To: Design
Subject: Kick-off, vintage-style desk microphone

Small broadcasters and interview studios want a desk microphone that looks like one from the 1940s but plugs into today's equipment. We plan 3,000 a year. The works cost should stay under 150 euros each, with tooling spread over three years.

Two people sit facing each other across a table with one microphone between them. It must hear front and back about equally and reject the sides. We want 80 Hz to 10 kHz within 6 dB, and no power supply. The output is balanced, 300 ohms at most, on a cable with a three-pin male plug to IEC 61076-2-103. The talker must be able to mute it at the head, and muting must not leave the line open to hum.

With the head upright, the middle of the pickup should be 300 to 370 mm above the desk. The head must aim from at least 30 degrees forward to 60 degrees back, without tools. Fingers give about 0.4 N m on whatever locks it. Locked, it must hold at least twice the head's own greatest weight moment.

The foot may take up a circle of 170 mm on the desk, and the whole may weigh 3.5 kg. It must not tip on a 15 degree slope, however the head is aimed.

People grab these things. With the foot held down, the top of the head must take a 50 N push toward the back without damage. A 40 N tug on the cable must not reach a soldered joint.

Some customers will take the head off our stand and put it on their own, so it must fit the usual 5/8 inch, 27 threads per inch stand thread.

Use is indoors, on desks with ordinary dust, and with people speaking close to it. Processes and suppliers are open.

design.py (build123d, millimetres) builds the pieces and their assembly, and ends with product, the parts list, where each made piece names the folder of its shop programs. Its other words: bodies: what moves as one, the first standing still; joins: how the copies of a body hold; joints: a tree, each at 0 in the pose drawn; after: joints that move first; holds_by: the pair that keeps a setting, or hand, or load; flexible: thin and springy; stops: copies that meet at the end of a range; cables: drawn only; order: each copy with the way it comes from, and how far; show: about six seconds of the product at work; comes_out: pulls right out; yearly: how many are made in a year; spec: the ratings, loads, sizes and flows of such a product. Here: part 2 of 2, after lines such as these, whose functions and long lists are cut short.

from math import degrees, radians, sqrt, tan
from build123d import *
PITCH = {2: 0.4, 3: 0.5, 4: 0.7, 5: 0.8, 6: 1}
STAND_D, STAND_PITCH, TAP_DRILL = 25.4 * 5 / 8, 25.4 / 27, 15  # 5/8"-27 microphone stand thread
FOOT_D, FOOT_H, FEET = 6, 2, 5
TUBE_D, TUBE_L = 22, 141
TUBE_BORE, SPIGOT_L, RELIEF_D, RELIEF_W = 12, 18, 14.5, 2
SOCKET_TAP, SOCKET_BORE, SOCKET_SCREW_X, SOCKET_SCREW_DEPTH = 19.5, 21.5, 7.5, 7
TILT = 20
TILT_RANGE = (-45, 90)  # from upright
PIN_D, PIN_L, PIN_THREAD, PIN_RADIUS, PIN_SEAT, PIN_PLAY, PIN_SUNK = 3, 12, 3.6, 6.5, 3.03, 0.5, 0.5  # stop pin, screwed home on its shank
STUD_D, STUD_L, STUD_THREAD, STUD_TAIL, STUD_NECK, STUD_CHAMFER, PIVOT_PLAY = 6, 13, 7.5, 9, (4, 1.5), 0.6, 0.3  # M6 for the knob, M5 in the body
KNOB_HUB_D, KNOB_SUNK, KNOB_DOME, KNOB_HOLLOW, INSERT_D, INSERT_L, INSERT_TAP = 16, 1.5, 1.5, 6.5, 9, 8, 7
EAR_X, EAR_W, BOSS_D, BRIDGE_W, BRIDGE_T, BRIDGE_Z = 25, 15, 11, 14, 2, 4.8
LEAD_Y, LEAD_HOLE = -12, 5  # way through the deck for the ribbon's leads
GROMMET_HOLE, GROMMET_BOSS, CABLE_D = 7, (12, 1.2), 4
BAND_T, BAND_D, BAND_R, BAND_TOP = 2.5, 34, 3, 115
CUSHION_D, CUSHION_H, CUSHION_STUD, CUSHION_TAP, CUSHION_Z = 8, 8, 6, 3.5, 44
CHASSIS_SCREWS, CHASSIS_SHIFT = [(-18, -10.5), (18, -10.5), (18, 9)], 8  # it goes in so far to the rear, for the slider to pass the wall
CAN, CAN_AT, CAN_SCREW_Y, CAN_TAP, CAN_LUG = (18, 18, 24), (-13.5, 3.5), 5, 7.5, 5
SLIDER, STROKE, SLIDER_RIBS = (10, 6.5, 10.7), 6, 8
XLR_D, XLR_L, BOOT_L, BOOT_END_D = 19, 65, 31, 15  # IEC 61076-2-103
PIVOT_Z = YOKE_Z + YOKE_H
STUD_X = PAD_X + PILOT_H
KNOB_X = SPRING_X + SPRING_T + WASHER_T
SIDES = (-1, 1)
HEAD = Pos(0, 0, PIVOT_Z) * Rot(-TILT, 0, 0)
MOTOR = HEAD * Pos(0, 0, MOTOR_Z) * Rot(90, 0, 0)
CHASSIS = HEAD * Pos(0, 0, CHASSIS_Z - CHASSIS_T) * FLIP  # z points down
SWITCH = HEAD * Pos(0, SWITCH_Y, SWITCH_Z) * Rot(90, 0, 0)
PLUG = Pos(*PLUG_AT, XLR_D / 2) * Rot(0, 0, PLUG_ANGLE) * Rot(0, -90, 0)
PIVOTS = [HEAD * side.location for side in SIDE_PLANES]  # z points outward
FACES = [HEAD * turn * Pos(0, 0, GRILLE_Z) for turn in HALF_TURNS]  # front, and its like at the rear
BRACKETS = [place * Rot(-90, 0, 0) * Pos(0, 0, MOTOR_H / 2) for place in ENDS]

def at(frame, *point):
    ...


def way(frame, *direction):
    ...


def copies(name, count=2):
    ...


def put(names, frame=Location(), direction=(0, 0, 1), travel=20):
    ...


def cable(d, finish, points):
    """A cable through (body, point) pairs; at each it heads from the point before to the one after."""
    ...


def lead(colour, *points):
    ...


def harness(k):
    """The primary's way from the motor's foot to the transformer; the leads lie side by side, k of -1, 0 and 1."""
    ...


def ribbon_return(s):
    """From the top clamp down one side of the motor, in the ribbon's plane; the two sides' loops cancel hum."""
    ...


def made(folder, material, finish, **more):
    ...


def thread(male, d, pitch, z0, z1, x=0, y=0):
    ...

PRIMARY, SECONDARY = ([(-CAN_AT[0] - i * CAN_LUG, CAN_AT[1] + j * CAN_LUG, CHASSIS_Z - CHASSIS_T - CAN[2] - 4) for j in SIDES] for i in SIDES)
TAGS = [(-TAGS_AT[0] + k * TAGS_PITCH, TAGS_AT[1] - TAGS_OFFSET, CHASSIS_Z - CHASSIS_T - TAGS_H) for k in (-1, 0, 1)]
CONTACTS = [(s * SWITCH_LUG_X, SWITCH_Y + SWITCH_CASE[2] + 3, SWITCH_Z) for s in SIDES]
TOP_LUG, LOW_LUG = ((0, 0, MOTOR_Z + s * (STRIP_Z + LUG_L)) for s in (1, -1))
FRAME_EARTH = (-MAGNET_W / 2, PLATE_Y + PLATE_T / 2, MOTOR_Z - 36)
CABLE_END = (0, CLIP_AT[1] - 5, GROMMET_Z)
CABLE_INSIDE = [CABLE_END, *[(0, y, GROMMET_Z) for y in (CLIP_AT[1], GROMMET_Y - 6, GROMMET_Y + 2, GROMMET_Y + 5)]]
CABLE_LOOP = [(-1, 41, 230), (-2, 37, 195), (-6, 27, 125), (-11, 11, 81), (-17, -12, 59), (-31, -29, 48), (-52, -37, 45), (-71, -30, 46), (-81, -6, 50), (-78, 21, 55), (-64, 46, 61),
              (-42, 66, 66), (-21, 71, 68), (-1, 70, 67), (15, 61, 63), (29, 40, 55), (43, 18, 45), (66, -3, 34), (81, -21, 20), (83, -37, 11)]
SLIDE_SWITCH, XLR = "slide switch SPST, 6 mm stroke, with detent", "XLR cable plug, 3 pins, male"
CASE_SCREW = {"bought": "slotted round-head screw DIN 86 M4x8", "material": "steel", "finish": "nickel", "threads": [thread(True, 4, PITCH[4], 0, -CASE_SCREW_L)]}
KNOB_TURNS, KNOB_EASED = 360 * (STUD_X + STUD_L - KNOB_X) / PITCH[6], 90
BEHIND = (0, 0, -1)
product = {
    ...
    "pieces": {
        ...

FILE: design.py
        "Tube": made("tube", "mild steel S235", "#101012 paint", threads=[thread(True, STAND_D, STAND_PITCH, s * (TUBE_L / 2 + RELIEF_W), s * (TUBE_L / 2 + SPIGOT_L)) for s in SIDES]),
        "Socket": made("socket", "brass C360", "nickel", threads=[thread(False, STAND_D, STAND_PITCH, 0, SOCKET_TAP)]),
        "Nameplate": made("nameplate", "aluminium 1050-H14", "#8e2019 paint"),
        "Yoke": made("yoke", "structural steel S355", "#66625b paint"),

        "Stud": made("stud", "steel C45", "zinc steel", threads=[thread(True, 5, PITCH[5], -STUD_NECK[1], -STUD_TAIL), thread(True, STUD_D, PITCH[6], STUD_L - STUD_THREAD, STUD_L)]),
        "Washer": made("washer", "steel C45", "blackened steel"),
        "Friction washer": made("friction_washer", "phenolic laminate", "black plastic"),
        "Knob": made("knob", "bakelite", "black plastic"),
        "Body": made("body", "zinc", "#8a8b86 paint", threads=[{"male": False, "d": 5, "pitch": PITCH[5], "from": [s * STUD_X, 0, 0], "to": [s * EAR_X, 0, 0]} for s in SIDES]),
        "Band": made("band", "brass C260", "chrome"),
        "Grille": made("grille", "brass C260", "chrome"),
        "Liner": made("liner", "fabric", "black fabric"),
        "Felt seat": made("felt_seat", "felt", "black felt"),
        "Motor bracket": made("bracket", "brass C260", "brass"),
        "Motor plate": made("motor_plate", "brass C260", "brass"),
        "Pole piece": made("pole", "mild steel S235", "zinc steel"),
        "Insulator": made("insulator", "phenolic laminate", "#6b3a1e plastic"),
        "Ribbon terminal": made("terminal", "brass C260", "tin"),
        "Clamp strip": made("clamp_strip", "brass C260", "tin"),
        "Damping screen": made("screen", "fabric", "#d8d2c0 fabric"),
        "Chassis": made("chassis", "steel DC01", "black paint"),
        "Cover": made("cover", "steel DC01", "black paint"),
        "Ribbon": {"bought": "corrugated microphone ribbon, 2.5 um aluminium, 3.5 x 60", "material": "aluminium", "finish": "aluminium", "grams": 0.002, "flexible": True},  # clamped at one end, tensioned by the other tail, then clamped there
        "Magnet": {"bought": "alnico 5 horseshoe magnet 36 x 30 x 10", "material": "alnico", "finish": "steel", "grams": 48},
        "Cushion": {"bought": "rubber bobbin mount 8 x 8, M3 x 6 stud and M3 socket", "material": "rubber", "finish": "black rubber",
                    "threads": [thread(False, 3, PITCH[3], 0, -CUSHION_TAP), thread(True, 3, PITCH[3], -CUSHION_H, -CUSHION_H - CUSHION_STUD)]},
        "Transformer": {"bought": "ribbon microphone transformer 1:32, 250 ohm, in a shield can", "material": "steel", "finish": "zinc steel", "grams": 45,
                        "threads": [thread(False, 3, PITCH[3], 0, CAN_TAP, y=s * CAN_SCREW_Y) for s in SIDES]},
        "Terminal board": {"bought": "tag strip, 3 solder terminals, the middle one earthed", "material": "phenolic laminate", "finish": "#6b3a1e plastic", "grams": 2},
        "Switch": {"bought": SLIDE_SWITCH, "material": "steel", "finish": "blackened steel", "grams": 6},
        "Slider": {"bought": SLIDE_SWITCH, "material": "bakelite", "finish": "black plastic", "grams": 2},
        "Cable clamp": {"bought": "P-clip for 4 mm cable", "material": "steel", "finish": "zinc steel"},
        "Grommet": {"bought": "rubber grommet 4 x 7", "material": "rubber", "finish": "black rubber"},
        "Plug shell": {"bought": XLR, "material": "zinc", "finish": "nickel", "grams": 35},
        "Plug insert": {"bought": XLR, "material": "PA6", "finish": "black plastic", "grams": 8},
        "Plug boot": {"bought": XLR, "material": "PA6", "finish": "black plastic", "grams": 5},
        "Knob insert": {"bought": "knurled closed moulding insert DIN 16903 M6", "material": "brass", "finish": "brass", "threads": [thread(False, STUD_D, PITCH[6], 0, INSERT_TAP)]},
        "Disc spring": {"bought": "disc spring DIN 2093 18 x 6.2 x 0.5, free height 1.1, 270 N flat", "material": "spring steel", "finish": "blackened steel"},
        "Stop pin": {"bought": "slotted headless screw with shank ISO 2342 M3x12, 45H", "material": "alloy steel 42CrMo4", "finish": "blackened steel", "threads": [thread(True, PIN_D, PITCH[3], PIN_THREAD, 0)]},
        "Foot": {"bought": "FOOT 6x2"},
        **{name: CASE_SCREW for name in ("Top screw", "Side screw")},
        **{f"{name} screw": {"bought": "ISO7045 M2x6", "material": "brass", "finish": "brass"} for name in ("Insulator", "Clamp")},  # non-magnetic, beside the gap
        **{f"{name} screw": {"bought": f"ISO7045 {size}"} for size, names in {
            "M3x4": ("Switch", "Earth"), "M3x5": ("Cushion", "Cable clamp"), "M3x8": ("Pole", "Cover", "Chassis", "Transformer"), "M3x16": ("Magnet",), "M4x8": ("Yoke", "Bracket")}.items() for name in names},
        **{f"{name} nut": {"bought": size} for size, names in {"ISO4032 M3": ("Magnet", "Cushion"), "CLINCH M3": ("Chassis", "Switch"), "CLINCH M4": ("Bracket",)}.items() for name in names},
    },
    "bodies": {
        "stand": ["Base-1", "Tube-1", "Socket-1", "Yoke-1"],
        "head": [f"{name}-1" for name in ("Body", "Band", "Motor plate", "Ribbon", "Cover", "Chassis", "Transformer", "Terminal board", "Earth screw", "Cable clamp", "Cable clamp screw", "Switch", "Grommet")]
        + [c for name in ("Stud", "Friction washer", "Stop pin", "Disc spring", "Grille", "Liner", "Felt seat", "Top screw", "Side screw", "Motor bracket", "Bracket screw", "Pole piece", "Magnet", "Magnet screw",
                          "Insulator", "Ribbon terminal", "Clamp strip", "Damping screen", "Transformer screw", "Switch screw", "Magnet nut", "Chassis nut", "Switch nut") for c in copies(name)]
        + copies("Chassis screw", 3)
        + [c for name in ("Washer", "Cushion", "Cushion screw", "Pole screw", "Insulator screw", "Clamp screw", "Cover screw", "Cushion nut", "Bracket nut") for c in copies(name, 4)],  # the motor floats on its cushions
        "right knob": ["Knob-1", "Knob insert-1"],
        "left knob": ["Knob-2", "Knob insert-2"],
        "slider": ["Slider-1"],
    },

    # The studs, the tube's lower end and the yoke screws are set with thread locker, the stop pins and the screws and nuts inside the head with varnish
    "joins": [
        *[[c, "Base-1", "glue"] for c in copies("Foot", FEET)],
        ["Nameplate-1", "Socket-1", "glue"],
        *[[c, "Body-1", "glue"] for c in copies("Friction washer") + copies("Felt seat")],
        *[[c, "Band-1", "solder"] for c in copies("Grille")],  # soft solder along both sides and the top, before plating
        *[[f"Bracket nut-{k + j}", f"Motor bracket-{k}", "press"] for k in (1, 2) for j in (0, 2)],
        *[[c, "Chassis-1", "press"] for c in copies("Chassis nut") + copies("Switch nut")],
        *[[f"Knob-{k}", f"Knob insert-{k}", "overmould"] for k in (1, 2)],
        *[[f"Liner-{k}", f"Grille-{k}", "glue"] for k in (1, 2)],
        *[["Damping screen-1", c, "glue"] for c in copies("Pole piece")],
        ["Damping screen-2", "Motor plate-1", "glue"],
        ["Grommet-1", "Body-1", "snap"],
    ],
    "joints": [
        {"name": "tilt", "type": "hinge", "on": "stand", "moves": "head", "at": [0, 0, PIVOT_Z], "axis": [-1, 0, 0], "range": [a - TILT for a in TILT_RANGE],
         "after": {"right knob": KNOB_EASED, "left knob": KNOB_EASED}, "holds_by": ["Friction washer-1", "Yoke-1"]},
        *[{"name": name, "type": "screw", "on": "head", "moves": name, "at": at(place, 0, 0, KNOB_X), "axis": way(place, 0, 0, 1), "pitch": PITCH[6], "range": [0, KNOB_TURNS], "comes_out": True}
          for name, place in zip(("right knob", "left knob"), PIVOTS)],
        {"name": "mute", "type": "slide", "on": "head", "moves": "slider", "at": at(SWITCH, 0, 0, 0), "axis": [1, 0, 0], "range": [0, STROKE], "holds_by": ["Slider-1", "Switch-1"]},
    ],
    "stops": [
        *[{"joint": "tilt", "at": a - TILT, "between": ["Stop pin-1", "Yoke-1"]} for a in TILT_RANGE],
        *[{"joint": "mute", "at": s, "between": ["Slider-1", "Switch-1"]} for s in (0, STROKE)],
    ],
    "cables": [
        cable(CABLE_D, "black rubber", [*[("head", at(HEAD, *p)) for p in CABLE_INSIDE], *[("stand", p) for p in CABLE_LOOP], *[("stand", at(PLUG, 0, 0, z)) for z in (-BOOT_L, 0)]]),
        *[lead("red", *ribbon_return(s), *harness(s), PRIMARY[0]) for s in SIDES],
        lead("black", LOW_LUG, (0, -6, LOW_LUG[2] - 1), *harness(0), PRIMARY[1]),
        lead("green", FRAME_EARTH, (-22, 1, 21), (-14, -11, 14), (0, LEAD_Y - 0.9, 7), (0, LEAD_Y - 0.9, -2), (-8, -5, -5.5), (-19, -1, -6), (-25.5, 0, -11), (-24, 0, -26), (-15, -1, -30), TAGS[1]),
        lead("red", SECONDARY[0], (1, -3, -40), (-15, -6, -33), TAGS[0]),
        lead("blue", SECONDARY[1], (1, 5, -40), (-1, -1, -32), TAGS[2]),
        lead("red", CONTACTS[0], (-9, -6.5, -27), (-16, -6, -28), TAGS[0]),
        lead("blue", CONTACTS[1], (2, -6, -26), TAGS[2]),
        *[lead(colour, CABLE_END, (-1, 0.5, -18), (0.8 * tag[0], -0.5, -26), tag) for colour, tag in zip(("red", "green", "blue"), TAGS)],
    ],
    "order": [
        {"group": "motor", "steps": [
            {"put": ["Motor plate-1"]},
            put(copies("Cushion", 4), MOTOR, BEHIND), put(copies("Cushion nut", 4), MOTOR),
            put(copies("Pole piece"), MOTOR), put(copies("Pole screw", 4), MOTOR, BEHIND),
            put(copies("Magnet"), MOTOR), put(copies("Magnet screw"), MOTOR), put(copies("Magnet nut"), MOTOR, BEHIND),
            put(copies("Insulator"), MOTOR), put(copies("Insulator screw", 4), MOTOR, BEHIND),
            put(copies("Ribbon terminal"), MOTOR), put(["Ribbon-1"], MOTOR), put(copies("Clamp strip"), MOTOR), put(copies("Clamp screw", 4), MOTOR),
            put(["Damping screen-1"], MOTOR), put(["Damping screen-2"], MOTOR, BEHIND),
            *[step for k, place in enumerate(BRACKETS, 1) for step in (
                {"group": f"mount {k}", "steps": [{"put": [f"Motor bracket-{k}"]}, put([f"Bracket nut-{k}", f"Bracket nut-{k + 2}"], place, BEHIND)]},
                put([f"@mount {k}"], MOTOR, BEHIND, 30))],
            put(copies("Cushion screw", 4), MOTOR, BEHIND)]},
        {"group": "chassis", "steps": [
            {"put": ["Chassis-1"]}, put(copies("Chassis nut"), CHASSIS, BEHIND), put(copies("Switch nut"), SWITCH),
            put(["Switch-1", "Slider-1"], SWITCH, BEHIND), put(copies("Switch screw"), SWITCH, BEHIND),
            put(["Transformer-1"], CHASSIS, travel=40), put(copies("Transformer screw"), CHASSIS, BEHIND),
            put(["Terminal board-1"], CHASSIS, travel=40), put(["Earth screw-1"], CHASSIS, travel=40)]},
        {"group": "hood", "steps": [
            {"put": ["Band-1"]}, *[put([f"Grille-{k}"], place, (0, -1, 0)) for k, place in enumerate(FACES, 1)],
            *[{"put": [f"Liner-{k}"], "path": [way(place, 0, 20, 0), way(place, 0, 0, -BAND_TOP)]} for k, place in enumerate(FACES, 1)]]},
        # The hood shields the ribbon from then on. The leads and the cable are threaded, clamped and soldered from below once the chassis is fast; the cover carries nothing
        {"group": "head", "steps": [
            {"put": ["Body-1"]},
            *[put([f"Friction washer-{k}"], place) for k, place in enumerate(PIVOTS, 1)], put(copies("Felt seat"), HEAD, travel=30),
            put(["@motor"], HEAD, travel=30), put(copies("Bracket screw"), HEAD, BEHIND, 65),
            put(["@hood"], HEAD, travel=BAND_TOP), put(copies("Top screw"), HEAD),
            *[put([f"Side screw-{k}"], place) for k, place in enumerate(PIVOTS, 1)],
            {"put": ["@chassis"], "path": [way(HEAD, 0, CHASSIS_SHIFT, 0), way(HEAD, 0, 0, -45)]}, put(copies("Chassis screw", 3), CHASSIS, travel=50),
            put(["Grommet-1"], HEAD, (0, 1, 0)), put(["Cable clamp-1"], CHASSIS, travel=50), put(["Cable clamp screw-1"], CHASSIS, travel=50),
            put(["Cover-1"], HEAD, BEHIND), put(copies("Cover screw", 4), HEAD, BEHIND)]},
        {"put": ["Base-1"]}, put(copies("Foot", FEET), direction=BEHIND), put(["Tube-1"]), put(["Socket-1"]), put(["Nameplate-1"], travel=40),
        put(["Yoke-1"]), put(copies("Yoke screw"), travel=80), put(["@head"], travel=80),
        *[step for k, place in enumerate(PIVOTS, 1) for step in (
            put([f"Stud-{k}"], place), put([f"Stop pin-{k}"], place), put([f"Washer-{k}"], place), put([f"Disc spring-{k}"], place), put([f"Washer-{k + 2}"], place),
            {"group": f"knob {k}", "steps": [{"put": [f"Knob insert-{k}"]}, put([f"Knob-{k}"], place)]}, put([f"@knob {k}"], place))],
        put(["Plug shell-1", "Plug insert-1", "Plug boot-1"], PLUG, travel=100),
    ],
    "show": [
        {"move": {"right knob": KNOB_EASED, "left knob": KNOB_EASED}, "seconds": 0.8},
        {"move": {"tilt": -45}, "seconds": 1.2},
        {"move": {"tilt": 30}, "seconds": 1.5},
        {"move": {"tilt": 0}, "seconds": 0.8},
        {"move": {"right knob": 0, "left knob": 0}, "seconds": 0.8},
        {"move": {"mute": STROKE}, "seconds": 0.5},
        {"move": {"mute": 0}, "seconds": 0.5},
    ],
    "spec": {"mates": [["Socket-1", "5/8-27"]],
             "loads": [{"on": "Band-1", "newtons": 50, "way": way(HEAD, 0, 1, 0), "at": at(HEAD, 0, -BAND_D / 2, BAND_TOP)}]},  # a push on the head while the stand is held
}
